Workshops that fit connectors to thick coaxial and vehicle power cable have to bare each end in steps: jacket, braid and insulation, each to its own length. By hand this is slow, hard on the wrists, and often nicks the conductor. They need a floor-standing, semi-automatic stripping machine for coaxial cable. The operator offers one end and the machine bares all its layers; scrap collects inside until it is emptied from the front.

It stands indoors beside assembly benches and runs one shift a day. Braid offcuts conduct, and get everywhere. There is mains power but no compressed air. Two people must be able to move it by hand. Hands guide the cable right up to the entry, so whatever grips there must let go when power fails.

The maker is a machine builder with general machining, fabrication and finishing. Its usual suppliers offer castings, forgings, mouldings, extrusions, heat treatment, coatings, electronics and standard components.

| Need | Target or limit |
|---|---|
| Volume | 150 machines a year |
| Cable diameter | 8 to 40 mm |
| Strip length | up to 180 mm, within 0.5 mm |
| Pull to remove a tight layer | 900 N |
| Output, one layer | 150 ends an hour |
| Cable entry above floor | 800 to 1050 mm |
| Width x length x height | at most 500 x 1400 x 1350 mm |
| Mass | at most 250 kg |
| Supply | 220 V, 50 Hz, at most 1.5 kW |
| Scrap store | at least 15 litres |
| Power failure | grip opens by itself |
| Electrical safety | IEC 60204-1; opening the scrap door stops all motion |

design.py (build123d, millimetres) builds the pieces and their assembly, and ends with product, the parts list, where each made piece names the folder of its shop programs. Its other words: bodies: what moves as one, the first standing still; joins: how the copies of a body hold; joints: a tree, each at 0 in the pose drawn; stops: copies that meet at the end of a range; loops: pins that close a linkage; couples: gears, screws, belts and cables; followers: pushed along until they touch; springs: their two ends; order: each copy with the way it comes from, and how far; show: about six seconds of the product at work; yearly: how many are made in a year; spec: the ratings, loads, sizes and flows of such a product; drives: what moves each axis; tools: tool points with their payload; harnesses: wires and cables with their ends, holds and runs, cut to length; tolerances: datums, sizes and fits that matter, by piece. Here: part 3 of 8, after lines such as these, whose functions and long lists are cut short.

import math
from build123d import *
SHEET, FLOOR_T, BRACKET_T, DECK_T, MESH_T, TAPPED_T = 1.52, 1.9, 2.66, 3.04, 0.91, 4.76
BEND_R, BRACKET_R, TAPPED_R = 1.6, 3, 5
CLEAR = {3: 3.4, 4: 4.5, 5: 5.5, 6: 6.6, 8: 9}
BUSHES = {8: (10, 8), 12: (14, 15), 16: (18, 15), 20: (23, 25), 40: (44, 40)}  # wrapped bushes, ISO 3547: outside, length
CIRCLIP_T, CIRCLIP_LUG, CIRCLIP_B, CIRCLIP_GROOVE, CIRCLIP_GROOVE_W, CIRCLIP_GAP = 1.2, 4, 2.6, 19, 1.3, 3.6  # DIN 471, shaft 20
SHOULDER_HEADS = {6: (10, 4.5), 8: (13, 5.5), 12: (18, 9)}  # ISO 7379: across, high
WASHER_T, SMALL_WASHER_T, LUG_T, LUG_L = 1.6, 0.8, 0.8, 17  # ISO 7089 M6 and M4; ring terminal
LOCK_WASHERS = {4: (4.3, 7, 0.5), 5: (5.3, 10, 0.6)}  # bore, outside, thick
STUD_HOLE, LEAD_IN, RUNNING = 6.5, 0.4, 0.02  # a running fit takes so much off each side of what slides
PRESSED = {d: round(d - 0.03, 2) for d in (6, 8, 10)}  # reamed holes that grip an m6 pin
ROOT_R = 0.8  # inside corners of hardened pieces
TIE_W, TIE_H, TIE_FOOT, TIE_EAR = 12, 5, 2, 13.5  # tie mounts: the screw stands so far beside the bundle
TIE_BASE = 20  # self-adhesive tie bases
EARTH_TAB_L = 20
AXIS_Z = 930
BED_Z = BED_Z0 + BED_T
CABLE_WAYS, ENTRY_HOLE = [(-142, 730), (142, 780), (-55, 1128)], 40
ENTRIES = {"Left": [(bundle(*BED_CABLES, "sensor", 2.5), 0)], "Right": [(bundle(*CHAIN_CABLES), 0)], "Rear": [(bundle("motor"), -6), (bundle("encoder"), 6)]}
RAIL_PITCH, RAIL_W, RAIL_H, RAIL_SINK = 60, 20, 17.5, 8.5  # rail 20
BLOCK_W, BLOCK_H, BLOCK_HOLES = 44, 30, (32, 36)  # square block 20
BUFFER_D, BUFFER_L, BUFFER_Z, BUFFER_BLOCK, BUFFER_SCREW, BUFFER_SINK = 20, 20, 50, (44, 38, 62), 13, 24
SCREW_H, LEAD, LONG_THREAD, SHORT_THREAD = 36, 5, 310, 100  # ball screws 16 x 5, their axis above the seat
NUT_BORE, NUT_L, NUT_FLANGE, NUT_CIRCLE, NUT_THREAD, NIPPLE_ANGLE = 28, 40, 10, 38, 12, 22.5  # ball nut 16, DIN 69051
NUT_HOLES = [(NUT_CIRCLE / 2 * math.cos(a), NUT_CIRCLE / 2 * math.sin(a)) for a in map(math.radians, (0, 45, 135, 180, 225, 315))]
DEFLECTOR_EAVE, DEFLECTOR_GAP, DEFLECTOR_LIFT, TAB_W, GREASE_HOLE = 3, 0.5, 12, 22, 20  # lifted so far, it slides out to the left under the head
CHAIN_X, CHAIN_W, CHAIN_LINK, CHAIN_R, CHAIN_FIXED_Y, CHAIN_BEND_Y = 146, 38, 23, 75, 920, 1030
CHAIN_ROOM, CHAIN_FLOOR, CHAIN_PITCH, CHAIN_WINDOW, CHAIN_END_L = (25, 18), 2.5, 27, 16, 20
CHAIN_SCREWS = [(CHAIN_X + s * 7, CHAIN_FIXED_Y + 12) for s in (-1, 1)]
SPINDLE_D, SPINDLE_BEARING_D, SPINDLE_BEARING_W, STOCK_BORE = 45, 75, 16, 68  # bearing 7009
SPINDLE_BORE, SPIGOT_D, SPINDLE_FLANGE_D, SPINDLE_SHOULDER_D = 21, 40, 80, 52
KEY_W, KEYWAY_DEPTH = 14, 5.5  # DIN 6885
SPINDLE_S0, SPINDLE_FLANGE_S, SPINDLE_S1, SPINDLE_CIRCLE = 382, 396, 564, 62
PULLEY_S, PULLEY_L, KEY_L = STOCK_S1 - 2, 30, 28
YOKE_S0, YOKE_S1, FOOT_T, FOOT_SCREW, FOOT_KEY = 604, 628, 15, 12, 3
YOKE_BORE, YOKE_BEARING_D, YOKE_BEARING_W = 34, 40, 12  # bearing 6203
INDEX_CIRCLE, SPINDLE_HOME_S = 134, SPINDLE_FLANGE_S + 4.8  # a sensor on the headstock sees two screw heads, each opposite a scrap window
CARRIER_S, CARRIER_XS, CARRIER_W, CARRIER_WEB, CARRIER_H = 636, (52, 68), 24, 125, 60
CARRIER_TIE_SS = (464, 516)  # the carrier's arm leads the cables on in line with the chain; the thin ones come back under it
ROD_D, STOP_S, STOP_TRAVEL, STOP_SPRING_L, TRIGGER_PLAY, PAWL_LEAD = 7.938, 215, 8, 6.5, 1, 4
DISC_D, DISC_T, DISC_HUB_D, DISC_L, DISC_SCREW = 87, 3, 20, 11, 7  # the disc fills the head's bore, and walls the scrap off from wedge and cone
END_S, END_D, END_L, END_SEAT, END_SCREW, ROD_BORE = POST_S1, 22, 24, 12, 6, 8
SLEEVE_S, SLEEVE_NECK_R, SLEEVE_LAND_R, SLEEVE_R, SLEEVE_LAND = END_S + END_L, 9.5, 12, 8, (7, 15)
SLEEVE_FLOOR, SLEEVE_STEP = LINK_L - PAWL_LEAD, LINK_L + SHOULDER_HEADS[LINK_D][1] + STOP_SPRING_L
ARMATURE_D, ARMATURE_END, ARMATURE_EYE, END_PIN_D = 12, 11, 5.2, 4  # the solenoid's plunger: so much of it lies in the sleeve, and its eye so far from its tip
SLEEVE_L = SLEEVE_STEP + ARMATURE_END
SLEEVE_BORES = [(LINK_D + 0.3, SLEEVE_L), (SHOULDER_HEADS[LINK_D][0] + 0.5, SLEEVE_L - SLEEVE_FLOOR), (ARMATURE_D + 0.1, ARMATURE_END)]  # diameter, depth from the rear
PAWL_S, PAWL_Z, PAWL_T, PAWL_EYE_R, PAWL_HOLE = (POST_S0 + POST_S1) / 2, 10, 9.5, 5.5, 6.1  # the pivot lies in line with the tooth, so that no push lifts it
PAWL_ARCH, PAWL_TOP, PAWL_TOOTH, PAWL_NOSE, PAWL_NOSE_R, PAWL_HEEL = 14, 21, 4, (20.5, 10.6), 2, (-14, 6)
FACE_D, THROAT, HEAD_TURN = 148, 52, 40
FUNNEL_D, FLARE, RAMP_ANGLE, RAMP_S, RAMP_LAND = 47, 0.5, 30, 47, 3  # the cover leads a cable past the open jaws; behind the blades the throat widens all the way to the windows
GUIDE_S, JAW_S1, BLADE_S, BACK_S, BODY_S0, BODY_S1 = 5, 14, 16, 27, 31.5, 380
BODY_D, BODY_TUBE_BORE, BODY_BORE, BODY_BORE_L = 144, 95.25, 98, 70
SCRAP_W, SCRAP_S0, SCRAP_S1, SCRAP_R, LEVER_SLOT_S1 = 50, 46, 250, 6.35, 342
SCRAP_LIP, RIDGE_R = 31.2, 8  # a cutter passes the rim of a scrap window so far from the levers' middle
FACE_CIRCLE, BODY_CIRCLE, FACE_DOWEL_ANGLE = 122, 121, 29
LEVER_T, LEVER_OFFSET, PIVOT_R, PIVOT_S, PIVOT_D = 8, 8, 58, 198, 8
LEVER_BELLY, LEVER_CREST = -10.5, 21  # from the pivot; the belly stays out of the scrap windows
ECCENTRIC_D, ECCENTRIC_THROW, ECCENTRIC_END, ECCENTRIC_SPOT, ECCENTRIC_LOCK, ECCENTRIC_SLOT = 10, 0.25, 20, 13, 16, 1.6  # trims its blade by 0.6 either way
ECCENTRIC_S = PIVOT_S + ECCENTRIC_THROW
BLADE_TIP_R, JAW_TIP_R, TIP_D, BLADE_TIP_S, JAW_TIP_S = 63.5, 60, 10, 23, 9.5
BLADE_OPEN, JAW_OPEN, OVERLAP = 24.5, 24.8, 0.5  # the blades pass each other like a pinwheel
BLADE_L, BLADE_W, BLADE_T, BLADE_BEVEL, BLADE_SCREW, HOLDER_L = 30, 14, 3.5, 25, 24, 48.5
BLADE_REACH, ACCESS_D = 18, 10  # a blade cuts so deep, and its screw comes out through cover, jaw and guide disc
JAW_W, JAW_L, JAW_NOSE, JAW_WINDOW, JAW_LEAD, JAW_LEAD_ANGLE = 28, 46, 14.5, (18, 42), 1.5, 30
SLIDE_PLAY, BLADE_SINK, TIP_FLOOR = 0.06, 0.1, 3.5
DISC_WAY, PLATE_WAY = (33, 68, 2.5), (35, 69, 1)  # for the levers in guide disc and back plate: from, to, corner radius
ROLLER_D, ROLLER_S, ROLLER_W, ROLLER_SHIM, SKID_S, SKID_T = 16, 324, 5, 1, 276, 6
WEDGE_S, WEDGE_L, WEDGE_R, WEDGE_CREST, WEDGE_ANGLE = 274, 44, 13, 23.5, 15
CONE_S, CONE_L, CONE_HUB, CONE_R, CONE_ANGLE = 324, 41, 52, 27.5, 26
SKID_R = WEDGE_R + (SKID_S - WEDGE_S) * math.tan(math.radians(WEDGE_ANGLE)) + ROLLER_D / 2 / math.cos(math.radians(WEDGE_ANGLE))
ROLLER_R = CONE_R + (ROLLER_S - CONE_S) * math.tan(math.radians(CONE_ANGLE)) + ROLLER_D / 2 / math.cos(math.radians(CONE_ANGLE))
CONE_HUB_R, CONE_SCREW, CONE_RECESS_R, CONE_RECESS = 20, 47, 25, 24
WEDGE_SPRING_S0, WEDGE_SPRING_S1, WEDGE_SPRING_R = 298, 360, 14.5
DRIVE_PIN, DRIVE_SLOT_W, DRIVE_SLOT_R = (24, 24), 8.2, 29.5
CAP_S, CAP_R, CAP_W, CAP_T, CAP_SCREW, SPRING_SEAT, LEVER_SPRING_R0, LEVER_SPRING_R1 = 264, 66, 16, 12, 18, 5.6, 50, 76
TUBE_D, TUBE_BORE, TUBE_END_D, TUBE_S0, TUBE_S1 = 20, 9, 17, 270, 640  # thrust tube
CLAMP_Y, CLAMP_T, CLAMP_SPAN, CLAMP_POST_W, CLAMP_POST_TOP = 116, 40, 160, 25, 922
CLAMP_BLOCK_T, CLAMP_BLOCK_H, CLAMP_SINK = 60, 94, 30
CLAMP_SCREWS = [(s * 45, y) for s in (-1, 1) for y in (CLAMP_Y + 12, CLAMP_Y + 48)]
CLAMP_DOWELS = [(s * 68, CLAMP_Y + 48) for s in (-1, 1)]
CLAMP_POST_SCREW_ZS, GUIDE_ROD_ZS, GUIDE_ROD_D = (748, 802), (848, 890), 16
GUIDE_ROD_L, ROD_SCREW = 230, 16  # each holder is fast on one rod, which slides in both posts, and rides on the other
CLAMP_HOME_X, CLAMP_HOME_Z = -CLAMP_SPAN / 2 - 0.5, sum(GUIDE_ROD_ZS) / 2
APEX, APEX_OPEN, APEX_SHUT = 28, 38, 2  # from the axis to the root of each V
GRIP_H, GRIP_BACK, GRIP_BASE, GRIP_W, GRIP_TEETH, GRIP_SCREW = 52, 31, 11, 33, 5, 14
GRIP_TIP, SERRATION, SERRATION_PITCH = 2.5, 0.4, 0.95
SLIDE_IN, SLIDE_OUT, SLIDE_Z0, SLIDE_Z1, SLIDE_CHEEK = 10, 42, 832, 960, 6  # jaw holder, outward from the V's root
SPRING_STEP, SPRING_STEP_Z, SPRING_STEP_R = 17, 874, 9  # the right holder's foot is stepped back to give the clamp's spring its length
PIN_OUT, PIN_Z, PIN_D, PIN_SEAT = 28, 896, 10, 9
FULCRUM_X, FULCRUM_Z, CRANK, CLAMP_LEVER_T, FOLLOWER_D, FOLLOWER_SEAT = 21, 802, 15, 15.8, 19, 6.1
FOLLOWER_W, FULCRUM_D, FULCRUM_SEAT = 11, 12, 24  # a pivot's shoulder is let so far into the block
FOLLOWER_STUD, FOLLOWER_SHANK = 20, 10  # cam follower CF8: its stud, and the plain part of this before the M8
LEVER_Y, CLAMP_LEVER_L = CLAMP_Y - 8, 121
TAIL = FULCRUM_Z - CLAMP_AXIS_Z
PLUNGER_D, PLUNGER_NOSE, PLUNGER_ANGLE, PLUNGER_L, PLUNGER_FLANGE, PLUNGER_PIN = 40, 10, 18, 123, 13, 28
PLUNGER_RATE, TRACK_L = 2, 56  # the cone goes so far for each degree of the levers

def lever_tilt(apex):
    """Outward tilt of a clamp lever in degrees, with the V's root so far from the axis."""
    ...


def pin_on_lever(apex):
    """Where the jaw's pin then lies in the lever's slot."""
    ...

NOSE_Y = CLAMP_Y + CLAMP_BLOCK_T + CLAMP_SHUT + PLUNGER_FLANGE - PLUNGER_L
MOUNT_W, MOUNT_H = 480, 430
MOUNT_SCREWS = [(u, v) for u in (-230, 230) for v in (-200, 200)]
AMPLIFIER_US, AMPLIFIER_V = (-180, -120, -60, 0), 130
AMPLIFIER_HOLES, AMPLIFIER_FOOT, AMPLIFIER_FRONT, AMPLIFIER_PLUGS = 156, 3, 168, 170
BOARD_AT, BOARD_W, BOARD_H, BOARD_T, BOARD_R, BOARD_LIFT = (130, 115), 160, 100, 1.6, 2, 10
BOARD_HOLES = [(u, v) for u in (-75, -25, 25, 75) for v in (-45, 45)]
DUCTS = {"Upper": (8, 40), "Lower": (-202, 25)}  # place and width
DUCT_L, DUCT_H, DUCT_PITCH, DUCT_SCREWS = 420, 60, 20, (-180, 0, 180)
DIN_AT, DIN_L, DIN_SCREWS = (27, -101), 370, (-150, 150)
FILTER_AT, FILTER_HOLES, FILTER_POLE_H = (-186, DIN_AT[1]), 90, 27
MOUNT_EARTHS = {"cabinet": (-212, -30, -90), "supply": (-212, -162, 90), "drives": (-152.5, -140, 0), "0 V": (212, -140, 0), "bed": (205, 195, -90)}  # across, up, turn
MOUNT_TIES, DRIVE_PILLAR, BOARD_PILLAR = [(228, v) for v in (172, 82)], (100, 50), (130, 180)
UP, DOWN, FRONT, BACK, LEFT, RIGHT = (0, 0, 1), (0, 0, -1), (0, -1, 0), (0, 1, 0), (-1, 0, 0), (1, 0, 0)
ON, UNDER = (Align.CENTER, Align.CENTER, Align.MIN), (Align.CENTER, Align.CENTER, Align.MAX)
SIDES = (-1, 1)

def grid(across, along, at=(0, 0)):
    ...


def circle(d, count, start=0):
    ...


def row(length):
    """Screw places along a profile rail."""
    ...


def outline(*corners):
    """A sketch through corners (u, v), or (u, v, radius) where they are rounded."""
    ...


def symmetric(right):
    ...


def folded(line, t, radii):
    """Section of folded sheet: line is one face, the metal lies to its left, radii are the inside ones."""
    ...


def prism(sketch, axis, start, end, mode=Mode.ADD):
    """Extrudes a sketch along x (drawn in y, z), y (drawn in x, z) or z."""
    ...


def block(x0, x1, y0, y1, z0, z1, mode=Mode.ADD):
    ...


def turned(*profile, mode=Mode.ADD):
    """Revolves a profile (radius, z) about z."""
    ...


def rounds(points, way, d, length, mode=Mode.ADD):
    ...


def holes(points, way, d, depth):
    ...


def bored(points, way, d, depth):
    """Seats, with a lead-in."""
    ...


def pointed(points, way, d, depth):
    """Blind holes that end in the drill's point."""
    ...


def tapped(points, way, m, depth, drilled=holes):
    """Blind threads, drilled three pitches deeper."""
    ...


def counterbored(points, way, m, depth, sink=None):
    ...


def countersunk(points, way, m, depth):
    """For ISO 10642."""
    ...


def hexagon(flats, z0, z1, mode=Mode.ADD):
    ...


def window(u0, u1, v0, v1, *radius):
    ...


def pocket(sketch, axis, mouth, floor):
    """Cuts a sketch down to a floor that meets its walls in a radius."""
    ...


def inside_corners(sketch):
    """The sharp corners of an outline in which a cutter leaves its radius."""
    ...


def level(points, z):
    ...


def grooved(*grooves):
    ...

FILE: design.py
def make_stop_pawl():  # origin on the rod's axis, under the pivot; its weight drops the tooth behind the rod end, and its heel meets the rod before it can be thrown over
    tooth, (heel, sole), (nose, high) = SLEEVE_S + TRIGGER_PLAY - PAWL_S, PAWL_HEEL, (SLEEVE_S + PAWL_NOSE[0] - PAWL_S, PAWL_NOSE[1])
    with BuildPart() as pawl:
        with BuildSketch(Plane.YZ):
            add(outline((heel, sole, 1), (PAWL_EYE_R, PAWL_Z - PAWL_EYE_R, 5), (PAWL_EYE_R, PAWL_ARCH, 2.5), (tooth, PAWL_ARCH, 2.5), (tooth, SLEEVE_NECK_R), (tooth + PAWL_TOOTH, SLEEVE_NECK_R),
                        (tooth + PAWL_TOOTH, PAWL_ARCH, 2.5), (nose - PAWL_NOSE_R, PAWL_ARCH, 2.5), (nose - PAWL_NOSE_R, high), (nose + PAWL_NOSE_R, high),
                        (nose + PAWL_NOSE_R, PAWL_TOP, 4), (0, PAWL_TOP, 6), (heel, PAWL_Z, 2)))
            with Locations((nose, high)):
                Circle(PAWL_NOSE_R)
            with Locations((0, PAWL_Z)):
                Circle(PAWL_HOLE / 2, mode=Mode.SUBTRACT)
        extrude(amount=PAWL_T / 2, both=True)
    return pawl.part


def make_draw_sleeve():  # z from the face that pushes the rod end home
    front, back = SLEEVE_LAND
    with BuildPart() as draw:
        turned((0, 0), (SLEEVE_NECK_R, 0), (SLEEVE_NECK_R, front), (SLEEVE_LAND_R, front), (SLEEVE_LAND_R, back), (SLEEVE_R, back + SLEEVE_LAND_R - SLEEVE_R), (SLEEVE_R, SLEEVE_L), (0, SLEEVE_L))
        for d, depth in SLEEVE_BORES:
            holes([(0, 0, SLEEVE_L)], DOWN, d, depth)
        holes([(-SLEEVE_R, 0, SLEEVE_STEP + ARMATURE_EYE)], RIGHT, END_PIN_D, 2 * SLEEVE_R)
    return draw.part


def make_stop_rod():
    with BuildPart() as rod:
        Cylinder(ROD_D / 2, END_S + END_SEAT - STOP_S - DISC_T, align=ON)
    return rod.part

def make_stop_disc():
    r, hub, bore = DISC_D / 2, DISC_HUB_D / 2, ROD_BORE / 2
    with BuildPart() as disc:
        turned((0, 0), (r - 0.5, 0), (r, 0.5), (r, DISC_T), (hub, DISC_T), (hub, DISC_L), (bore + 0.5, DISC_L), (bore, DISC_L - 0.5), (bore, DISC_T), (0, DISC_T))
        holes([(0, 0, DISC_SCREW)], RIGHT, 4, hub)
    return disc.part


def make_rod_end():
    r, bore = END_D / 2, ROD_BORE / 2
    with BuildPart() as end:
        turned((bore, 0), (r - 0.5, 0), (r, 0.5), (r, END_L), (0, END_L), (0, END_SEAT), (bore, END_SEAT))  # its rear face on the pawl's tooth is the length datum
        holes([(0, 0, END_L)], DOWN, 5, END_L)
        holes([(0, 0, END_SCREW)], RIGHT, 4, r)
    return end.part


def make_chain_carrier():
    shelf, edge, ties = CARRIER_H - TAPPED_T, CHAIN_X + CHAIN_W / 2 + CHAIN_FLOOR, [s - CARRIER_S for s in CARRIER_TIE_SS]
    with BuildPart() as carrier:
        prism(folded([(CARRIER_XS[0] - 10, 0), (CARRIER_WEB, 0), (CARRIER_WEB, shelf), (edge, shelf)], TAPPED_T, [TAPPED_R] * 2), "y", -CARRIER_W / 2, CARRIER_W / 2)
        prism(outline((CHAIN_X - 8, 0), (CHAIN_X - 8, ties[0] - 8, 4), (edge, ties[0] - 8, 4), (edge, 0)), "z", shelf, CARRIER_H)
        holes([(x, 0, 0) for x in CARRIER_XS], UP, CLEAR[5], TAPPED_T)
        holes([(x, 0, shelf) for x, _ in CHAIN_SCREWS] + [(CHAIN_X + TIE_EAR, y, shelf) for y in ties], UP, 4, TAPPED_T)
        holes([(CARRIER_WEB, 0, CARRIER_H / 2 - TIE_EAR)], LEFT, 4, TAPPED_T)
    return carrier.part


# ---------------------------------------------------------------- head
QUARTERS = [Rot(0, 0, 90 * k) for k in range(4)]
FACE_SCREWS, FACE_DOWELS = circle(FACE_CIRCLE, 4, 45), circle(FACE_CIRCLE, 2, FACE_DOWEL_ANGLE)
LEVER_SLOT, BLADE_Y = LEVER_OFFSET + LEVER_T / 2 + 0.1, BLADE_W / 2 - OVERLAP
ACCESS_HOLES = [(turn * Pos(BLADE_OPEN + BLADE_SCREW, BLADE_Y)).position for turn in QUARTERS]
INDEX_SCREWS = circle(INDEX_CIRCLE, 2, 45)


def quartered(sketch, z0, z1):
    """Cuts the same pocket at each of the four stations."""
    with BuildSketch() as pockets:
        with PolarLocations(0, 4):
            add(sketch)
    prism(pockets.sketch, "z", z0, z1, Mode.SUBTRACT)


def lever_way(side, inner, outer, corner):
    return window(inner, outer, side * LEVER_OFFSET - 4.5, side * LEVER_OFFSET + 4.5, corner)


def flared(s):
    """The throat's radius behind the blades."""
    return THROAT / 2 + FLARE * (s - BLADE_S)


def make_face_cover():
    with BuildPart() as cover:
        turned((THROAT / 2 + 2, 0), (FACE_D / 2 - 1, 0), (FACE_D / 2, 1), (FACE_D / 2, GUIDE_S), (FUNNEL_D / 2, GUIDE_S), (FUNNEL_D / 2, GUIDE_S - 0.5))
        holes(ACCESS_HOLES, UP, ACCESS_D, GUIDE_S)
        countersunk(level(FACE_SCREWS, 0), UP, 6, GUIDE_S)
    return cover.part


def make_guide_disc():  # centring jaws run in its front, blade holders in its back
    with BuildPart() as disc:
        rounds([(0, 0, GUIDE_S)], UP, FACE_D, BACK_S - GUIDE_S)
        turned((0, 0), (THROAT / 2, 0), (THROAT / 2, BLADE_S), (flared(BACK_S), BACK_S), (0, BACK_S), mode=Mode.SUBTRACT)
        quartered(outline((15, -JAW_W / 2), (FACE_D, -JAW_W / 2), (FACE_D, JAW_W / 2), (15, JAW_W / 2)), GUIDE_S, JAW_S1)
        quartered(outline((15, -OVERLAP), (FACE_D, -OVERLAP), (FACE_D, BLADE_W - OVERLAP), (15, BLADE_W - OVERLAP)), BLADE_S, BACK_S)
        quartered(lever_way(-1, *DISC_WAY), JAW_S1, BACK_S)
        holes(level(FACE_SCREWS, 0), UP, CLEAR[6], BACK_S)
        holes(level(FACE_DOWELS, 0), UP, 6, BACK_S)
        holes(ACCESS_HOLES, UP, ACCESS_D, BLADE_S)
    return disc.part


def make_back_plate():
    with BuildPart() as plate:
        rounds([(0, 0, BACK_S)], UP, FACE_D, BODY_S0 - BACK_S)
        turned((0, BACK_S), (flared(BACK_S), BACK_S), (flared(BODY_S0), BODY_S0), (0, BODY_S0), mode=Mode.SUBTRACT)
        for side in SIDES:
            quartered(lever_way(side, *PLATE_WAY), BACK_S, BODY_S0)
        holes(level(FACE_SCREWS, 0), UP, CLEAR[6], BODY_S0)
        holes(level(FACE_DOWELS, 0), UP, 6, BODY_S0)
    return plate.part


# Openings of the body: across, along, corner radius; the way under the bridges: outward, across, corner radius.
BRIDGE_WAY = (30, 67.5, -LEVER_SLOT, LEVER_SLOT, 2.5)
LEVER_WINDOW, SCRAP_WINDOW = (-LEVER_SLOT, LEVER_SLOT, SCRAP_S0, LEVER_SLOT_S1, 5), (-SCRAP_W / 2, SCRAP_W / 2, SCRAP_S0, SCRAP_S1, SCRAP_R)
BODY_SCREWS, BODY_THREAD, CAP_THREAD, FACE_DOWEL_DEPTH = circle(BODY_CIRCLE, 8, 22.5), 13, 10, 10
RAMP_R = BODY_TUBE_BORE / 2 + (RAMP_S - BODY_S0 - 1) * math.tan(math.radians(RAMP_ANGLE))


def scrap_window():
    """The room between two stations. It is milled from the sides of both, and a low ridge stays in each end."""
    behind_lip = window(0, BODY_D, BODY_S0, BODY_S1) - window(SCRAP_LIP, 2 * BODY_D, SCRAP_S0, SCRAP_S1, RIDGE_R)
    with BuildPart() as ridges:
        prism(behind_lip, "x", 0, BODY_D)
        prism(behind_lip, "y", 0, BODY_D, Mode.INTERSECT)
    with BuildPart() as room:
        extrude(Rot(0, 0, 45) * Plane.YZ.location * window(*SCRAP_WINDOW), amount=BODY_D / 2 + 1)
        add(ridges.part, mode=Mode.SUBTRACT)
    return room.part


def make_head_body():
    with BuildPart() as body:
        rounds([(0, 0, BODY_S0)], UP, BODY_D, BODY_S1 - BODY_S0)
        holes([(0, 0, 0)], UP, BODY_TUBE_BORE, BODY_S1)
        bored([(0, 0, BODY_S1)], DOWN, BODY_BORE, BODY_BORE_L)
        turned((0, BODY_S0 + 1), (BODY_TUBE_BORE / 2, BODY_S0 + 1), (RAMP_R, RAMP_S), (RAMP_R, RAMP_S + RAMP_LAND), (0, RAMP_S + RAMP_LAND), mode=Mode.SUBTRACT)  # scrap slides off the front ring
        quartered(window(*BRIDGE_WAY), BODY_S0, SCRAP_S0 + LEVER_WINDOW[-1])  # under the front ring's bridges
        room = scrap_window()
        with PolarLocations(0, 4):
            add(room, mode=Mode.SUBTRACT)
        for turn in QUARTERS:
            out, across = turn * Plane.YZ.location, (turn * Pos(BACK)).position
            extrude(out * window(*LEVER_WINDOW), amount=BODY_D, mode=Mode.SUBTRACT)
            for s in SIDES:  # an eccentric's seat, spot face and set screw in each cheek
                for d, start in ((ECCENTRIC_D, 0), (ECCENTRIC_SPOT, ECCENTRIC_END)):
                    holes([(turn * Pos(PIVOT_R, s * start, ECCENTRIC_S)).position], across * s, d, 30)
                holes([(turn * Pos(PIVOT_R, s * ECCENTRIC_LOCK, ECCENTRIC_S)).position], (turn * Pos(RIGHT)).position, 4, 20)
            with Locations(turn * Pos(CAP_R + 5, 0, CAP_S)):  # seat of the spring cap
                Box(10, 70, CAP_W + 1, mode=Mode.SUBTRACT)
            tapped([(turn * Pos(CAP_R, s * CAP_SCREW, CAP_S)).position for s in SIDES], (turn * Pos(LEFT)).position, 4, CAP_THREAD)
        holes(level(FACE_SCREWS, BODY_S0), UP, 6, SCRAP_S0 - BODY_S0)
        holes(level(FACE_DOWELS, BODY_S0), UP, PRESSED[6], FACE_DOWEL_DEPTH)
        tapped(level(BODY_SCREWS, BODY_S1), DOWN, 6, BODY_THREAD)
    return body.part


def make_head_flange():
    spigot, front = BODY_BORE / 2 - 2 * RUNNING, BODY_S1 - 4
    with BuildPart() as flange:
        turned((SPIGOT_D / 2, BODY_S1), (43, BODY_S1), (43, front), (spigot - 0.5, front), (spigot, front + 0.5), (spigot, BODY_S1), (BODY_D / 2, BODY_S1),
               (BODY_D / 2, SPINDLE_FLANGE_S - 1), (BODY_D / 2 - 1, SPINDLE_FLANGE_S), (SPIGOT_D / 2, SPINDLE_FLANGE_S))
        counterbored(level(BODY_SCREWS, SPINDLE_FLANGE_S), DOWN, 6, SPINDLE_FLANGE_S - BODY_S1)
        counterbored(level(circle(SPINDLE_CIRCLE, 6, 15), BODY_S1), UP, 6, SPINDLE_FLANGE_S - BODY_S1)
        holes([(*DRIVE_PIN, BODY_S1)], UP, PRESSED[8], SPINDLE_FLANGE_S - BODY_S1)
        tapped(level(INDEX_SCREWS, SPINDLE_FLANGE_S), DOWN, 4, 10)
    return flange.part


def head_lever(tip_r, tip_s, tail_r, tail_s, arm, back, belly, chin):
    """Lies flat about its pivot: x outward from the head's axis, y toward the tail. arm and back are its outer edge before and behind the spring, belly and chin its inner one."""
    tip, tail, seat = (tip_r - PIVOT_R, tip_s - PIVOT_S), (tail_r - PIVOT_R, tail_s - PIVOT_S), CAP_S - PIVOT_S
    ledge, waist = LEVER_SPRING_R0 + 4 - PIVOT_R, [(-29, 46, 10), (LEVER_BELLY, 31, 5)]  # it deepens behind the stop disc
    with BuildPart() as lever:
        with BuildSketch() as side:
            add(outline((tip[0] + 3, tip[1]), *arm, (ledge, seat - 10, 5), (ledge, seat + 11, 4), *back, (tail[0] + 4, tail[1] + 3), (tail[0] - 4, tail[1] - 3),
                        *belly, *waist, *chin, (tip[0] - 3, tip[1])))
            with Locations(tip):
                Circle(TIP_D / 2 - RUNNING)
            with Locations((tip[0], tip[1] - 3)):
                Rectangle(TIP_D, 3, align=(Align.CENTER, Align.MAX), mode=Mode.SUBTRACT)
            with Locations(tail):
                Circle(6)
                Circle(2.5, mode=Mode.SUBTRACT)  # M5 for the roller or skid
            fillet(inside_corners(side.sketch), 2.5)
            Circle(BUSHES[PIVOT_D][0] / 2, mode=Mode.SUBTRACT)
        extrude(amount=LEVER_T / 2, both=True)
        holes([(ledge, seat, 0)], LEFT, SPRING_SEAT, 4)
    return lever.part


def make_blade_lever():  # deep, so that it gives only 0.01 for each 10 N at the blade
    arm = [(8, -165), (8, -145, 20), (LEVER_CREST, -68, 40), (LEVER_CREST, 32, 15)]
    return head_lever(BLADE_TIP_R, BLADE_TIP_S, ROLLER_R, ROLLER_S, arm, [(-8, 112, 15)], [(-28, 92)], [(LEVER_BELLY, -146, 20), (1.5, -165, 5)])


def make_jaw_lever():  # the lobe on its tail is a counterweight to the centrifugal force of jaw and arm
    arm = [(5, -160), (9, -8, 10), (LEVER_CREST, 8, 10), (LEVER_CREST, 40, 10)]
    return head_lever(JAW_TIP_R, JAW_TIP_S, SKID_R, SKID_S, arm, [(15, 83, 4), (12, 116, 4), (-18, 115, 4)], [], [(LEVER_BELLY, 0, 20), (-1.5, -160)])


JOURNAL_R, JOURNAL_TIP = (PIVOT_D - RUNNING) / 2, 0.5


def make_eccentric():  # z from the middle between two levers; a screwdriver turns it
    r = (ECCENTRIC_D - RUNNING) / 2
    with BuildPart() as eccentric:
        turned((0, LEVER_SLOT), (r - LEAD_IN, LEVER_SLOT), (r, LEVER_SLOT + LEAD_IN), (r, ECCENTRIC_END), (0, ECCENTRIC_END))
        rounds([(ECCENTRIC_THROW, 0, JOURNAL_TIP)], UP, 2 * JOURNAL_R, LEVER_SLOT - JOURNAL_TIP)
        chamfer(eccentric.edges().group_by(Axis.Z)[0], LEAD_IN)
        with Locations((0, 0, ECCENTRIC_END)):
            Box(ECCENTRIC_D, ECCENTRIC_SLOT, ECCENTRIC_SLOT, align=UNDER, mode=Mode.SUBTRACT)
    return eccentric.part


def make_lever_spacer():  # rides on the ends of two eccentrics
    return sleeve(PIVOT_D + 2 * ECCENTRIC_THROW, 15.875, 2 * LEVER_OFFSET - LEVER_T - 0.1)


def make_skid():  # can be turned to a fresh place when worn
    with BuildPart() as skid:
        Cylinder(ROLLER_D / 2, SKID_T, align=ON)
        chamfer(skid.edges().filter_by(GeomType.CIRCLE), LEAD_IN)
        Hole(2.55)
    return skid.part


def make_spring_cap():
    with BuildPart() as cap:
        Box(CAP_W, 2 * CAP_SCREW + 12, CAP_T, align=ON)
        holes([(0, s * LEVER_OFFSET, 0) for s in SIDES], UP, SPRING_SEAT, LEVER_SPRING_R1 - CAP_R)
        counterbored([(0, s * CAP_SCREW, CAP_T) for s in SIDES], DOWN, 4, CAP_T)
    return cap.part


BLADE_HEEL = [(BLADE_L, 0), (BLADE_L, BLADE_T - 1), (BLADE_L - 1, BLADE_T)]


def make_blade():  # the edge lies along y at x = 0
    with BuildPart() as blade:
        prism(outline((0, 0), *BLADE_HEEL, (BLADE_T / math.tan(math.radians(BLADE_BEVEL)), BLADE_T)), "y", 0.1 - BLADE_W / 2, BLADE_W / 2 - 0.1)
        countersunk([(BLADE_SCREW, 0, 0)], UP, 4, BLADE_T)
    return blade.part


def make_blade_holder():  # origin at the blade's edge
    half, thick, groove = BLADE_W / 2 - RUNNING, BACK_S - BLADE_S - SLIDE_PLAY, BLADE_TIP_R - BLADE_OPEN
    with BuildPart() as holder:
        block(BLADE_REACH, HOLDER_L, -half, half, 0, thick)
        pocket(window(0, BLADE_L, -BLADE_W, BLADE_W), "z", 0, BLADE_T + BLADE_SINK)  # the blade's seat
        pocket(window(groove - TIP_D / 2, groove + TIP_D / 2, -BLADE_W, BLADE_W), "z", thick, TIP_FLOOR)  # takes the lever's tip
        holes([(BLADE_SCREW, 0, 0)], UP, 4, thick)
    return holder.part


def make_centring_jaw():  # origin in the face that meets the cable; the halved nose laps its neighbours
    half, thick, notch = JAW_W / 2 - RUNNING, JAW_S1 - GUIDE_S - SLIDE_PLAY, JAW_TIP_R - JAW_OPEN
    lead = JAW_LEAD * math.tan(math.radians(JAW_LEAD_ANGLE))
    with BuildPart() as jaw:
        prism(outline((0, -8, 2), (6, -half), (JAW_L, -half, 2), (JAW_L, half, 2), (6, half), (0, 8, 2)), "z", 0, thick)
        pocket(window(-JAW_NOSE, JAW_NOSE, OVERLAP, JAW_W, 2.5), "z", thick, thick / 2 - 0.1)
        pocket(window(-JAW_NOSE, JAW_NOSE, -JAW_W, -OVERLAP, 2.5), "z", 0, thick / 2 + 0.1)
        prism(window(notch - TIP_D / 2, notch + TIP_D / 2, -JAW_W, -1.5, 2.5), "z", 0, thick, Mode.SUBTRACT)
        prism(window(*JAW_WINDOW, BLADE_Y - ACCESS_D / 2, BLADE_Y + ACCESS_D / 2, 4), "z", 0, thick, Mode.SUBTRACT)  # lightens it, and passes the blade's screw
        for z, way in ((0, 1), (thick, -1)):  # the nose rides over bared braid
            prism(outline((0, z), (lead, z), (0, z + way * JAW_LEAD)), "y", -half, half, Mode.SUBTRACT)
    return jaw.part


TUBE_SEAT, TUBE_PILOT = YOKE_S1 - YOKE_BEARING_W, (9.8, 10)
TUBE_GROOVES = [(CIRCLIP_GROOVE, WEDGE_S - CIRCLIP_GROOVE_W, WEDGE_S), (CIRCLIP_GROOVE, CONE_S + CONE_HUB, CONE_S + CONE_HUB + CIRCLIP_GROOVE_W),
                (TUBE_END_D - 1.6, YOKE_S1 - 2, YOKE_S1)]  # DIN 471 twice, thread relief


def make_thrust_tube():  # z behind the head's face
    r, bore, end = TUBE_D / 2 - RUNNING, TUBE_BORE / 2, TUBE_END_D / 2
    with BuildPart() as tube:
        turned((bore, TUBE_S0), (r - 0.5, TUBE_S0), (r, TUBE_S0 + 0.5), (r, TUBE_SEAT), (end, TUBE_SEAT), (end, TUBE_S1 - 0.8), (end - 0.8, TUBE_S1), (bore, TUBE_S1))  # seat 6203, M17 x 1
        grooved(*TUBE_GROOVES)
        for z, way in ((TUBE_S0, UP), (TUBE_S1, DOWN)):
            bored([(0, 0, z)], way, *BUSHES[8])
            holes([(0, 0, z)], way, *TUBE_PILOT)  # run-out for the reamer
    return tube.part


CONE_FLANK = [(CONE_R, 0), (CONE_R + CONE_L * math.tan(math.radians(CONE_ANGLE)), CONE_L)]
WEDGE_FLANK = [(WEDGE_R, 0), (WEDGE_CREST, (WEDGE_CREST - WEDGE_R) / math.tan(math.radians(WEDGE_ANGLE))), (WEDGE_CREST, WEDGE_L)]


def make_blade_cone():
    wide, floor = CONE_FLANK[1][0], WEDGE_SPRING_S1 - CONE_S
    with BuildPart() as cone:
        turned((CONE_RECESS_R, 0), *CONE_FLANK, (wide, CONE_L + 1), (CONE_HUB_R, CONE_L + 1, 1), (CONE_HUB_R, CONE_HUB), (TUBE_D / 2, CONE_HUB), (TUBE_D / 2, floor),
               (WEDGE_SPRING_R, floor, 0.5), (WEDGE_SPRING_R, CONE_RECESS), (CONE_RECESS_R, CONE_RECESS, 1))
        pocket(window(-DRIVE_SLOT_W / 2, DRIVE_SLOT_W / 2, 0, CONE_HUB), "x", wide + 1, DRIVE_SLOT_R)  # slides along the drive pin
        holes([(0, 0, CONE_SCREW)], RIGHT, 5, CONE_HUB_R)
    return cone.part


WEDGE_TRAVEL = CONE_S + CONE_RECESS - WEDGE_S - WEDGE_L


def make_centring_wedge():
    floor = WEDGE_SPRING_S0 - WEDGE_S
    with BuildPart() as wedge:
        turned((TUBE_D / 2, 0), *WEDGE_FLANK, (WEDGE_SPRING_R, WEDGE_L), (WEDGE_SPRING_R, floor, 0.5), (TUBE_D / 2, floor))
    return wedge.part


# ---------------------------------------------------------------- clamp
def make_clamp_block():  # origin under the middle of its front face
    half = CLAMP_SPAN / 2
    with BuildPart() as base:
        block(-half, half, 0, CLAMP_BLOCK_T, 0, CLAMP_BLOCK_H)
        holes([(0, 0, SCREW_H)], BACK, PLUNGER_D + 2, CLAMP_BLOCK_T)
        prism(window(-44, 44, SCREW_H - 15, SCREW_H + 15, 5), "y", 0, 2.5, Mode.SUBTRACT)  # clears the cam followers
        bored([(0, CLAMP_BLOCK_T, SCREW_H)], FRONT, *BUSHES[PLUNGER_D])
        tapped([(0, CLAMP_BLOCK_T, SCREW_H + PLUNGER_PIN)], FRONT, 6, 13)
        fulcrums = [(s * FULCRUM_X, 0, FULCRUM_Z - BED_Z) for s in SIDES]
        holes(fulcrums, BACK, FULCRUM_D, FULCRUM_SEAT)
        tapped(fulcrums, BACK, 10, FULCRUM_SEAT + 19)
        counterbored([(x, y - CLAMP_Y, CLAMP_BLOCK_H) for x, y in CLAMP_SCREWS], DOWN, 8, CLAMP_BLOCK_H, CLAMP_SINK)
        holes([(x, y - CLAMP_Y, 0) for x, y in CLAMP_DOWELS], UP, 8, 14)
        for s in SIDES:
            tapped([(s * half, CLAMP_T / 2, z - BED_Z) for z in CLAMP_POST_SCREW_ZS], (-s, 0, 0), 8, 17)
    return base.part


def make_clamp_post():  # x outward from its inner face
    high = CLAMP_POST_TOP - BED_Z
    with BuildPart() as post:
        prism(outline((0, 0), (CLAMP_POST_W, 0), (CLAMP_POST_W, high - 12), (CLAMP_POST_W - 12, high), (0, high)), "y", -CLAMP_T / 2, CLAMP_T / 2)
        counterbored([(CLAMP_POST_W, 0, z - BED_Z) for z in CLAMP_POST_SCREW_ZS], LEFT, 8, CLAMP_POST_W)
        bored([(0, 0, z - BED_Z) for z in GUIDE_ROD_ZS], RIGHT, BUSHES[GUIDE_ROD_D][0], CLAMP_POST_W)
        holes([(0, 0, CLAMP_HOME_Z - BED_Z)], RIGHT, 8, CLAMP_POST_W)  # M8 x 1 for the home sensor
    return post.part


def jaw_holder(fast_z, riding_z):  # origin at the V's root, in the front face; x outward
    low, high = SLIDE_Z0 - AXIS_Z, SLIDE_Z1 - AXIS_Z
    with BuildPart() as holder:
        prism(outline((SLIDE_IN, low), (SLIDE_OUT, low), (SLIDE_OUT, high - 8), (SLIDE_OUT - 8, high), (SLIDE_IN, high)), "y", 0, CLAMP_T)
        prism(window(0, GRIP_BACK, -GRIP_H / 2, GRIP_H / 2, 5), "y", SLIDE_CHEEK, CLAMP_T, Mode.SUBTRACT)
        counterbored([(SLIDE_OUT, SLIDE_CHEEK + GRIP_W / 2, s * GRIP_SCREW) for s in SIDES], LEFT, 5, SLIDE_OUT)
        for z, d in ((fast_z, GUIDE_ROD_D), (riding_z, BUSHES[GUIDE_ROD_D][0])):
            holes([(0, CLAMP_T / 2, z - AXIS_Z)], RIGHT, d, SLIDE_OUT)
        holes([(ROD_SCREW, 0, fast_z - AXIS_Z)], BACK, 5, CLAMP_T / 2)  # set screw
        holes([(PIN_OUT, 0, PIN_Z - AXIS_Z)], BACK, PRESSED[PIN_D], PIN_SEAT)
        holes([(PIN_OUT, PIN_SEAT / 2, PIN_Z - AXIS_Z)], RIGHT, 4, SLIDE_OUT)  # set screw
    return holder.part


def make_right_jaw_holder():
    seat, low, top = SLIDE_IN + SPRING_STEP, SLIDE_Z0 - AXIS_Z, SPRING_STEP_Z - AXIS_Z
    with BuildPart() as holder:
        add(jaw_holder(*GUIDE_ROD_ZS[::-1]))
        prism(outline((0, low), (seat, low), (seat, top, SPRING_STEP_R), (0, top)), "y", 0, CLAMP_T, Mode.SUBTRACT)
    return holder.part


def make_left_jaw_holder():
    with BuildPart() as holder:
        add(jaw_holder(*GUIDE_ROD_ZS))
        mirror(about=Plane.YZ, mode=Mode.REPLACE)
    return holder.part


GRIP_HALF, GRIP_PITCH = GRIP_H / 2 - 0.05, GRIP_W / GRIP_TEETH
GRIP_VEE = [(0, 0), (-GRIP_HALF, GRIP_HALF), (-GRIP_HALF, -GRIP_HALF)]
GRIP_GAPS = [(y - 0.15, y + GRIP_PITCH / 2 + 0.15) for k in range(GRIP_TEETH) for y in [k * GRIP_PITCH - GRIP_W / 2]]
SERRATIONS = [(k + 0.75) * GRIP_PITCH - GRIP_W / 2 + n * SERRATION_PITCH for k in range(GRIP_TEETH) for n in (-1, 0, 1)]


def make_clamp_jaw():  # origin at the V's root; its teeth enter the gaps of the other jaw
    with BuildPart() as jaw:
        block(GRIP_TIP - GRIP_HALF, GRIP_BACK, -GRIP_W / 2, GRIP_W / 2, -GRIP_HALF, GRIP_HALF)
        chamfer(jaw.edges().filter_by(Axis.Y).group_by(Axis.X)[-1], 5)
        prism(outline(*GRIP_VEE), "y", -GRIP_W / 2, GRIP_W / 2, Mode.SUBTRACT)
        for y0, y1 in GRIP_GAPS:
            block(-GRIP_HALF, GRIP_BACK - GRIP_BASE, y0, y1, -GRIP_HALF, GRIP_HALF, Mode.SUBTRACT)
        with BuildPart(mode=Mode.SUBTRACT):  # serrations across the cable
            with BuildSketch() as grooves:
                with Locations(*[(0, y) for y in SERRATIONS]):
                    Polygon((0, -SERRATION), (SERRATION * math.sqrt(2), 0), (0, SERRATION), (-1, 0), align=None)
            for s in SIDES:
                extrude(grooves.sketch, amount=GRIP_H, dir=(-1, 0, s))
        tapped([(GRIP_BACK, 0, s * GRIP_SCREW) for s in SIDES], LEFT, 5, 7.5)
    return jaw.part


def make_clamp_lever():  # about its pivot: x outward, z up, the tail straight down
    track = Edge.make_three_point_arc(*[pin_on_lever(a) for a in (APEX_SHUT, APEX - 3, APEX_OPEN)])
    heel = FOLLOWER_SEAT - TAIL
    with BuildPart() as lever:
        with BuildSketch(Plane.XZ) as side:
            Circle(15)
            add(outline((-6.5, heel), (9, heel), (14, -5), (-6.5, -5)))
            with Locations(Rot(0, 0, -CRANK)):
                add(outline((-15, 0), (15, 0), (12, CLAMP_LEVER_L, 11), (-12, CLAMP_LEVER_L, 11)))
            fillet(inside_corners(side.sketch_local), 7)
            SlotArc(track, PIN_D + 0.2, mode=Mode.SUBTRACT)
            Circle(BUSHES[FULCRUM_D][0] / 2, mode=Mode.SUBTRACT)
        extrude(amount=CLAMP_LEVER_T / 2, both=True)
        holes([(0, 0, heel)], UP, 8, FOLLOWER_STUD + 2)  # CF8: reamed 8 H7 for the shank, M8 behind it
        holes([(0, 0, heel)], UP, 6.8, -heel)
    return lever.part


PLUNGER_R, PLUNGER_NECK, PLUNGER_SEAT, PLUNGER_HOLE = PLUNGER_D / 2 - RUNNING, PLUNGER_L - PLUNGER_FLANGE, 42, (18, 85)
PLUNGER_RELIEF = (PLUNGER_D - 2, PLUNGER_NECK - 4, PLUNGER_NECK, ROOT_R)
PLUNGER_FLANK = [(PLUNGER_NOSE, 0), (PLUNGER_R, (PLUNGER_R - PLUNGER_NOSE) / math.tan(math.radians(PLUNGER_ANGLE))), (PLUNGER_R, PLUNGER_RELIEF[1])]


def track_section(z, side):
    """What a cam follower sweeps from the cone at z. The track is straight across and winds with the lever's tilt, so that the roller bears on its whole width."""
    twist = math.radians(1 / PLUNGER_RATE)
    near, far = (Vector(-side * FOLLOWER_D / 2 * math.hypot(1, arm * twist), arm) for arm in (TAIL - FOLLOWER_W / 2, TAIL + FOLLOWER_W / 2))
    ends = [near + (far - near) * k for k in (-2, 3)]
    tilt = lever_tilt(APEX) - (NOSE_Y + z - LEVER_Y) / PLUNGER_RATE
    return Pos(side * FULCRUM_X, -TAIL, z) * Rot(0, 0, side * tilt) * outline(*[(p.X, p.Y) for p in ends], *[(side * FOLLOWER_D, p.Y) for p in ends[::-1]])


def make_clamp_cone():  # z from its nose
    floor = PLUNGER_L - PLUNGER_SEAT
    tracks = [[track_section(z, s) for z in range(-4, TRACK_L + 1, 10)] for s in SIDES]
    with BuildPart() as cone:
        turned((0, 0), *PLUNGER_FLANK, (PLUNGER_R, PLUNGER_NECK), (33, PLUNGER_NECK), (33, PLUNGER_L), (0, PLUNGER_L))
        grooved(PLUNGER_RELIEF)
        for sections in tracks:
            loft(sections, mode=Mode.SUBTRACT)
        bored([(0, 0, PLUNGER_L)], DOWN, NUT_BORE, PLUNGER_SEAT)  # nut housing 16
        fillet(cone.edges().filter_by(GeomType.CIRCLE).filter_by_position(Axis.Z, floor - 1, floor + 1), 1)
        pointed([(0, 0, PLUNGER_L)], DOWN, *PLUNGER_HOLE)  # for the ball screw's end
        tapped(level(NUT_HOLES, PLUNGER_L), DOWN, 5, 8, pointed)
        with BuildSketch(Plane.XY.offset(PLUNGER_NECK)):  # the guide screw keeps it from turning
            with Locations((0, -PLUNGER_PIN - 5)):
                SlotCenterToCenter(11, 8.1, rotation=90)
        extrude(amount=PLUNGER_FLANGE, mode=Mode.SUBTRACT)
    return cone.part


# ---------------------------------------------------------------- electrics
AMPLIFIER_SCREWS = [(u, AMPLIFIER_V + s * AMPLIFIER_HOLES / 2) for u in AMPLIFIER_US for s in SIDES]
FILTER_SCREWS = [(FILTER_AT[0], FILTER_AT[1] + s * FILTER_HOLES / 2) for s in SIDES]
RAIL_SCREWS = [(DIN_AT[0] + u, DIN_AT[1]) for u in DIN_SCREWS]

DUCT_FEET = [(u, v) for v, _ in DUCTS.values() for u in DUCT_SCREWS]
STANDOFFS = [(BOARD_AT[0] + u, BOARD_AT[1] + v) for u, v in BOARD_HOLES]


def make_mounting_plate():
    with BuildPart() as plate:
        with BuildSketch():
            RectangleRounded(MOUNT_W, MOUNT_H, 5)
            for d, spots in ((7.5, MOUNT_SCREWS), (3, STANDOFFS), (4, AMPLIFIER_SCREWS + FILTER_SCREWS + RAIL_SCREWS + DUCT_FEET + [(u - TIE_EAR, v) for u, v in MOUNT_TIES]),
                             (5, [at[:2] for at in MOUNT_EARTHS.values()]), (6, [DRIVE_PILLAR, BOARD_PILLAR])):
                with Locations(*spots):
                    Circle(d / 2, mode=Mode.SUBTRACT)
        extrude(amount=-TAPPED_T)
    return plate.part


def make_control_board():
    with BuildPart() as board:
        with BuildSketch():
            RectangleRounded(BOARD_W, BOARD_H, BOARD_R)
            with Locations(*BOARD_HOLES):
                Circle(1.6, mode=Mode.SUBTRACT)
        extrude(amount=BOARD_T)
    return board.part


# ---------------------------------------------------------------- standard parts
KEY = {3: 2.5, 4: 3, 5: 4, 6: 5, 8: 6}
SMALL_KEY = {3: 2, 4: 2.5, 5: 3, 6: 4}
CAP_HEAD = {3: 5.5, 4: 7, 5: 8.5, 6: 10, 8: 13}
LOCK_NUTS = {12: (22, 8), 17: (28, 10), 45: (65, 14)}  # outside, width


def sleeve(bore, outside, length):
    """A bush, washer, bearing ring, spacer, or a coil spring at its fitted length."""
    with BuildPart() as ring:
        with BuildSketch():
            Circle(outside / 2)
            Circle(bore / 2, mode=Mode.SUBTRACT)
        extrude(amount=length)
    return ring.part


def make_bush(bore):
    return sleeve(bore + 0.04, *BUSHES[bore])


def make_spindle_ring(inner):  # the balls bear across the step; the inner ring's high shoulder is at z = 0
    edge, play = (SPINDLE_D / 2, 0) if inner else (SPINDLE_BEARING_D / 2, 0.03)
    step = SPINDLE_BEARING_W / 2 + play
    with BuildPart() as ring:
        turned((edge, 0), (31 + play, 0), (31 + play, step), (28 + play, step), (28 + play, SPINDLE_BEARING_W), (edge, SPINDLE_BEARING_W))
    return ring.part


def make_cap_screw(m, length):
    r = CAP_HEAD[m] / 2
    with BuildPart() as screw:
        turned((0, -length), (m / 2 - 0.4, -length), (m / 2, 0.4 - length), (m / 2, 0), (r, 0), (r, 0.9 * m), (0.9 * r, m), (0, m))
        hexagon(KEY[m], 0.45 * m, m, Mode.SUBTRACT)
    return screw.part


def make_earth_screw(m, length):  # its toothed washer is captive
    _, d, t = LOCK_WASHERS[m]
    with BuildPart() as screw:
        add(Pos(0, 0, t) * make_cap_screw(m, length))
        Cylinder(d / 2, t, align=ON)
    return screw.part


def make_button_screw(m, length):
    with BuildPart() as screw:
        with BuildSketch(Plane.XZ):
            with BuildLine():
                Polyline((0.38 * m, 0.55 * m), (0, 0.55 * m), (0, -length), (m / 2, -length), (m / 2, 0), (0.95 * m, 0), (0.95 * m, 0.08 * m))
                RadiusArc((0.38 * m, 0.55 * m), (0.95 * m, 0.08 * m), 1.1 * m)
            make_face()
        revolve(axis=Axis.Z)
        hexagon(SMALL_KEY[m], 0.22 * m, m, Mode.SUBTRACT)
    return screw.part


def make_countersunk_screw(m, length):
    with BuildPart() as screw:
        turned((0, -length), (m / 2, -length), (m / 2, -0.62 * m), (1.12 * m, 0), (0, 0))
        hexagon(SMALL_KEY[m], -0.44 * m, 0, Mode.SUBTRACT)
    return screw.part


def make_set_screw(m, length):
    with BuildPart() as screw:
        turned((0, -length), (0.38 * m, -length), (m / 2, 0.12 * m - length), (m / 2, 0), (0, 0))
        hexagon(m / 2, -0.45 * m, 0, Mode.SUBTRACT)
    return screw.part


def make_shoulder_screw(d, length, m, thread):  # ISO 7379; origin where the shoulder seats
    head, top = SHOULDER_HEADS[d][0] / 2, length + SHOULDER_HEADS[d][1]
    with BuildPart() as screw:
        turned((0, -thread), (m / 2, -thread), (m / 2, 0), (d / 2 - 0.02, 0), (d / 2 - 0.02, length), (head, length), (head, top), (0, top))
        hexagon(d / 2, top - 0.4 * d, top, Mode.SUBTRACT)
    return screw.part


def make_pin(d, length):
    with BuildPart() as pin:
        Cylinder(d / 2, length, align=ON)
        chamfer(pin.edges().filter_by(GeomType.CIRCLE), 0.6)
    return pin.part


def make_nut(m, flats, high):
    with BuildPart() as nut:
        hexagon(flats, 0, high)
        Hole(m / 2)
    return nut.part


def make_flange_nut():
    with BuildPart() as nut:
        hexagon(7, 0, 4.5)
        Cylinder(5, 1, align=ON)
        Hole(2)
    return nut.part


def make_weld_stud():
    with BuildPart() as stud:
        turned((0, 0), (2.75, 0), (2.75, 0.8), (2, 0.8), (2, 10), (0, 10))
    return stud.part


def make_clinch_nut():
    with BuildPart() as nut:
        turned((2.5, -0.9), (3.2, -0.9), (3.2, 0), (4.35, 0), (4.35, 2), (2.5, 2))
    return nut.part


def make_earth_lug():  # the barrel toward -y
    with BuildPart() as lug:
        Cylinder(5, LUG_T, align=ON)
        block(-2.2, 2.2, -LUG_L, 0, 0, LUG_T)
        rounds([(0, -LUG_L, 2.4)], BACK, 4.4, 7)
        Hole(2.65)
    return lug.part


def make_earth_tab():  # DIN 46244, 6.3 x 0.8, toward -y
    with BuildPart() as tab:
        Cylinder(5, LUG_T, align=ON)
        prism(outline((-3.15, 0), (-3.15, -EARTH_TAB_L, 1), (3.15, -EARTH_TAB_L, 1), (3.15, 0)), "z", 0, LUG_T)
        Hole(2.65)
    return tab.part


def make_standoff(m, length):
    with BuildPart() as standoff:
        hexagon(CAP_HEAD[m], 0, length)
        Cylinder(m / 2, 6, align=UNDER)
        holes([(0, 0, length)], DOWN, m, 2 * m + 1)
    return standoff.part


def make_tie_mount():  # the bundle runs along y
    half = TIE_W / 2
    with BuildPart() as mount:
        prism(outline((-4, -half), (TIE_EAR + half, -half, 5), (TIE_EAR + half, half, 5), (-4, half)), "z", 0, TIE_FOOT)
        prism(symmetric([(half, 0), (half, TIE_H, 1.5)]), "x", -4, 4)
        block(-4, 4, -2.6, 2.6, TIE_FOOT, TIE_H - 1.4, Mode.SUBTRACT)  # for the tie
        holes([(TIE_EAR, 0, 0)], UP, CLEAR[4], TIE_FOOT)
        holes([(TIE_EAR, 0, 0)], UP, STUD_HOLE, 1)  # clears a stud's weld
    return mount.part


def make_tie_base():  # the bundle runs along y
    with BuildPart() as base:
        Box(TIE_BASE, TIE_BASE, TIE_FOOT, align=ON)
        prism(symmetric([(TIE_W / 2, 0), (TIE_W / 2, TIE_H, 1.5)]), "x", -4, 4)
        block(-4, 4, -2.6, 2.6, TIE_FOOT, TIE_H - 1.4, Mode.SUBTRACT)  # for the tie
    return base.part


def make_lock_nut(m):
    outside, width = LOCK_NUTS[m]
    with BuildPart() as nut:
        Cylinder(outside / 2, width, align=ON)
        Hole(m / 2)
        with PolarLocations(outside / 2, 4):
            Box(4, outside / 10 + 1, width, align=ON, mode=Mode.SUBTRACT)
    return nut.part


def make_spindle_key():
    with BuildPart() as key:
        with BuildSketch(Plane.YZ):
            SlotOverall(KEY_L, KEY_W, rotation=90)
        extrude(amount=9)
    return key.part


def make_circlip():
    inner, across = CIRCLIP_GROOVE / 2, (CIRCLIP_GAP + CIRCLIP_LUG) / 2
    with BuildPart() as ring:
        with BuildSketch() as flat:
            with Locations((0, 0.2 * CIRCLIP_B)):
                Circle(inner + 0.8 * CIRCLIP_B)
            with Locations((-across, -0.6 * inner), (across, -0.6 * inner)):
                Rectangle(CIRCLIP_LUG, inner + CIRCLIP_LUG, align=(Align.CENTER, Align.MAX))
            Circle(inner + CIRCLIP_LUG, mode=Mode.INTERSECT)
            Circle(inner, mode=Mode.SUBTRACT)
            Rectangle(CIRCLIP_GAP, inner + 2 * CIRCLIP_LUG, align=(Align.CENTER, Align.MAX), mode=Mode.SUBTRACT)
            fillet(flat.vertices(), 0.15 * CIRCLIP_B)
            down = math.sqrt((inner + CIRCLIP_LUG - 2) ** 2 - across**2)
            with Locations((-across, -down), (across, -down)):
                Circle(1, mode=Mode.SUBTRACT)  # for the pliers
        extrude(amount=CIRCLIP_T)
    return ring.part


def make_buffer():
    with BuildPart() as buffer:
        turned((0, -10), (3, -10), (3, 0), (BUFFER_D / 2, 0), (BUFFER_D / 2, BUFFER_L, 2), (0, BUFFER_L))
    return buffer.part


def make_grommet(hole, bore, sheet):
    r = hole / 2
    with BuildPart() as grommet:
        turned((bore / 2, -4), (r, -4), (r + 1.5, 0), (r, 0), (r, sheet), (r + 3, sheet), (r + 3, sheet + 2.5), (bore / 2, sheet + 2.5))
    return grommet.part


def make_cable_entry(way):  # it opens at its slit and is closed round cables that have their plugs on; a bundle's insert is drawn with one bore
    with BuildPart() as entry:
        add(make_grommet(ENTRY_HOLE, 0, DECK_T))
        for d, y in ENTRIES[way]:
            with Locations((0, y)):
                Hole(d / 2)
        block(-0.1, 0.1, ENTRIES[way][0][1], ENTRY_HOLE, -10, 10, Mode.SUBTRACT)
    return entry.part


def make_blind_grommet():
    r = GREASE_HOLE / 2
    with BuildPart() as grommet:
        turned((0, SHEET + 1), (r - 2, SHEET + 1), (r - 2, -2), (r, -2), (r + 1.5, 0), (r, 0), (r, SHEET), (r + 2, SHEET), (r + 2, SHEET + 2, 1), (0, SHEET + 2))
    return grommet.part


# ---------------------------------------------------------------- bought units: motion
def rail_section(play):
    right = [(10 + play, -play), (10 + play, 7.9), (7.3 + play, 10.2), (7.3 + play, 11.9), (10 + play, 14), (10 + play, RAIL_H - 0.9 + play), (9.1 + play, RAIL_H + play)]
    return symmetric(right)


def make_rail(length):
    with BuildPart() as rail:
        prism(rail_section(0), "y", -length / 2, length / 2)
        with Locations(*[(0, y, RAIL_H) for y in row(length)]):
            CounterBoreHole(3, 4.75, RAIL_SINK)
    return rail.part


def make_rail_block():
    with BuildPart() as runner:
        block(-BLOCK_W / 2, BLOCK_W / 2, -25.25, 25.25, 4.6, BLOCK_H)
        block(-21.3, 21.3, -38.75, 38.75, 4.6, BLOCK_H - 1.3)  # end caps with wipers
        rounds([(0, -38.75, 24)], FRONT, 6, 9)  # grease nipple
        prism(rail_section(0.05), "y", -40, 40, Mode.SUBTRACT)
        holes(level(grid(*BLOCK_HOLES), BLOCK_H), DOWN, 5, 6)
    return runner.part


def make_ball_screw(length, journal):  # its shoulder on z = 0, the drive end below
    tip = [(5, length), (5, length + journal), (0, length + journal)] if journal else [(0, length)]
    with BuildPart() as screw:
        turned((0, -55), (5, -55), (5, -40), (6, -40), (6, 0), (8, 0), (8, length - 0.8), (7.2, length), *tip)
    return screw.part


def make_ball_nut():  # the flange seats on z = 0, the body stands above
    with BuildPart() as nut:
        Cylinder(24, NUT_FLANGE, align=UNDER)
        Box(48, 40, NUT_FLANGE, align=UNDER, mode=Mode.INTERSECT)
        Cylinder((NUT_BORE - RUNNING) / 2, NUT_L, align=ON)
        nipple = Vector(RIGHT).rotate(Axis.Z, NIPPLE_ANGLE)  # for the grease gun
        for d, out in ((7, 27), (4, 30), (6, 33)):
            rounds([nipple * (out - 3.5) + (0, 0, -5)], nipple, d, 3.5)
        holes(level(NUT_HOLES, 0), DOWN, CLEAR[5], NUT_FLANGE)
        holes([(0, 0, -NUT_FLANGE)], UP, 16.1, NUT_FLANGE + NUT_L)
    return nut.part
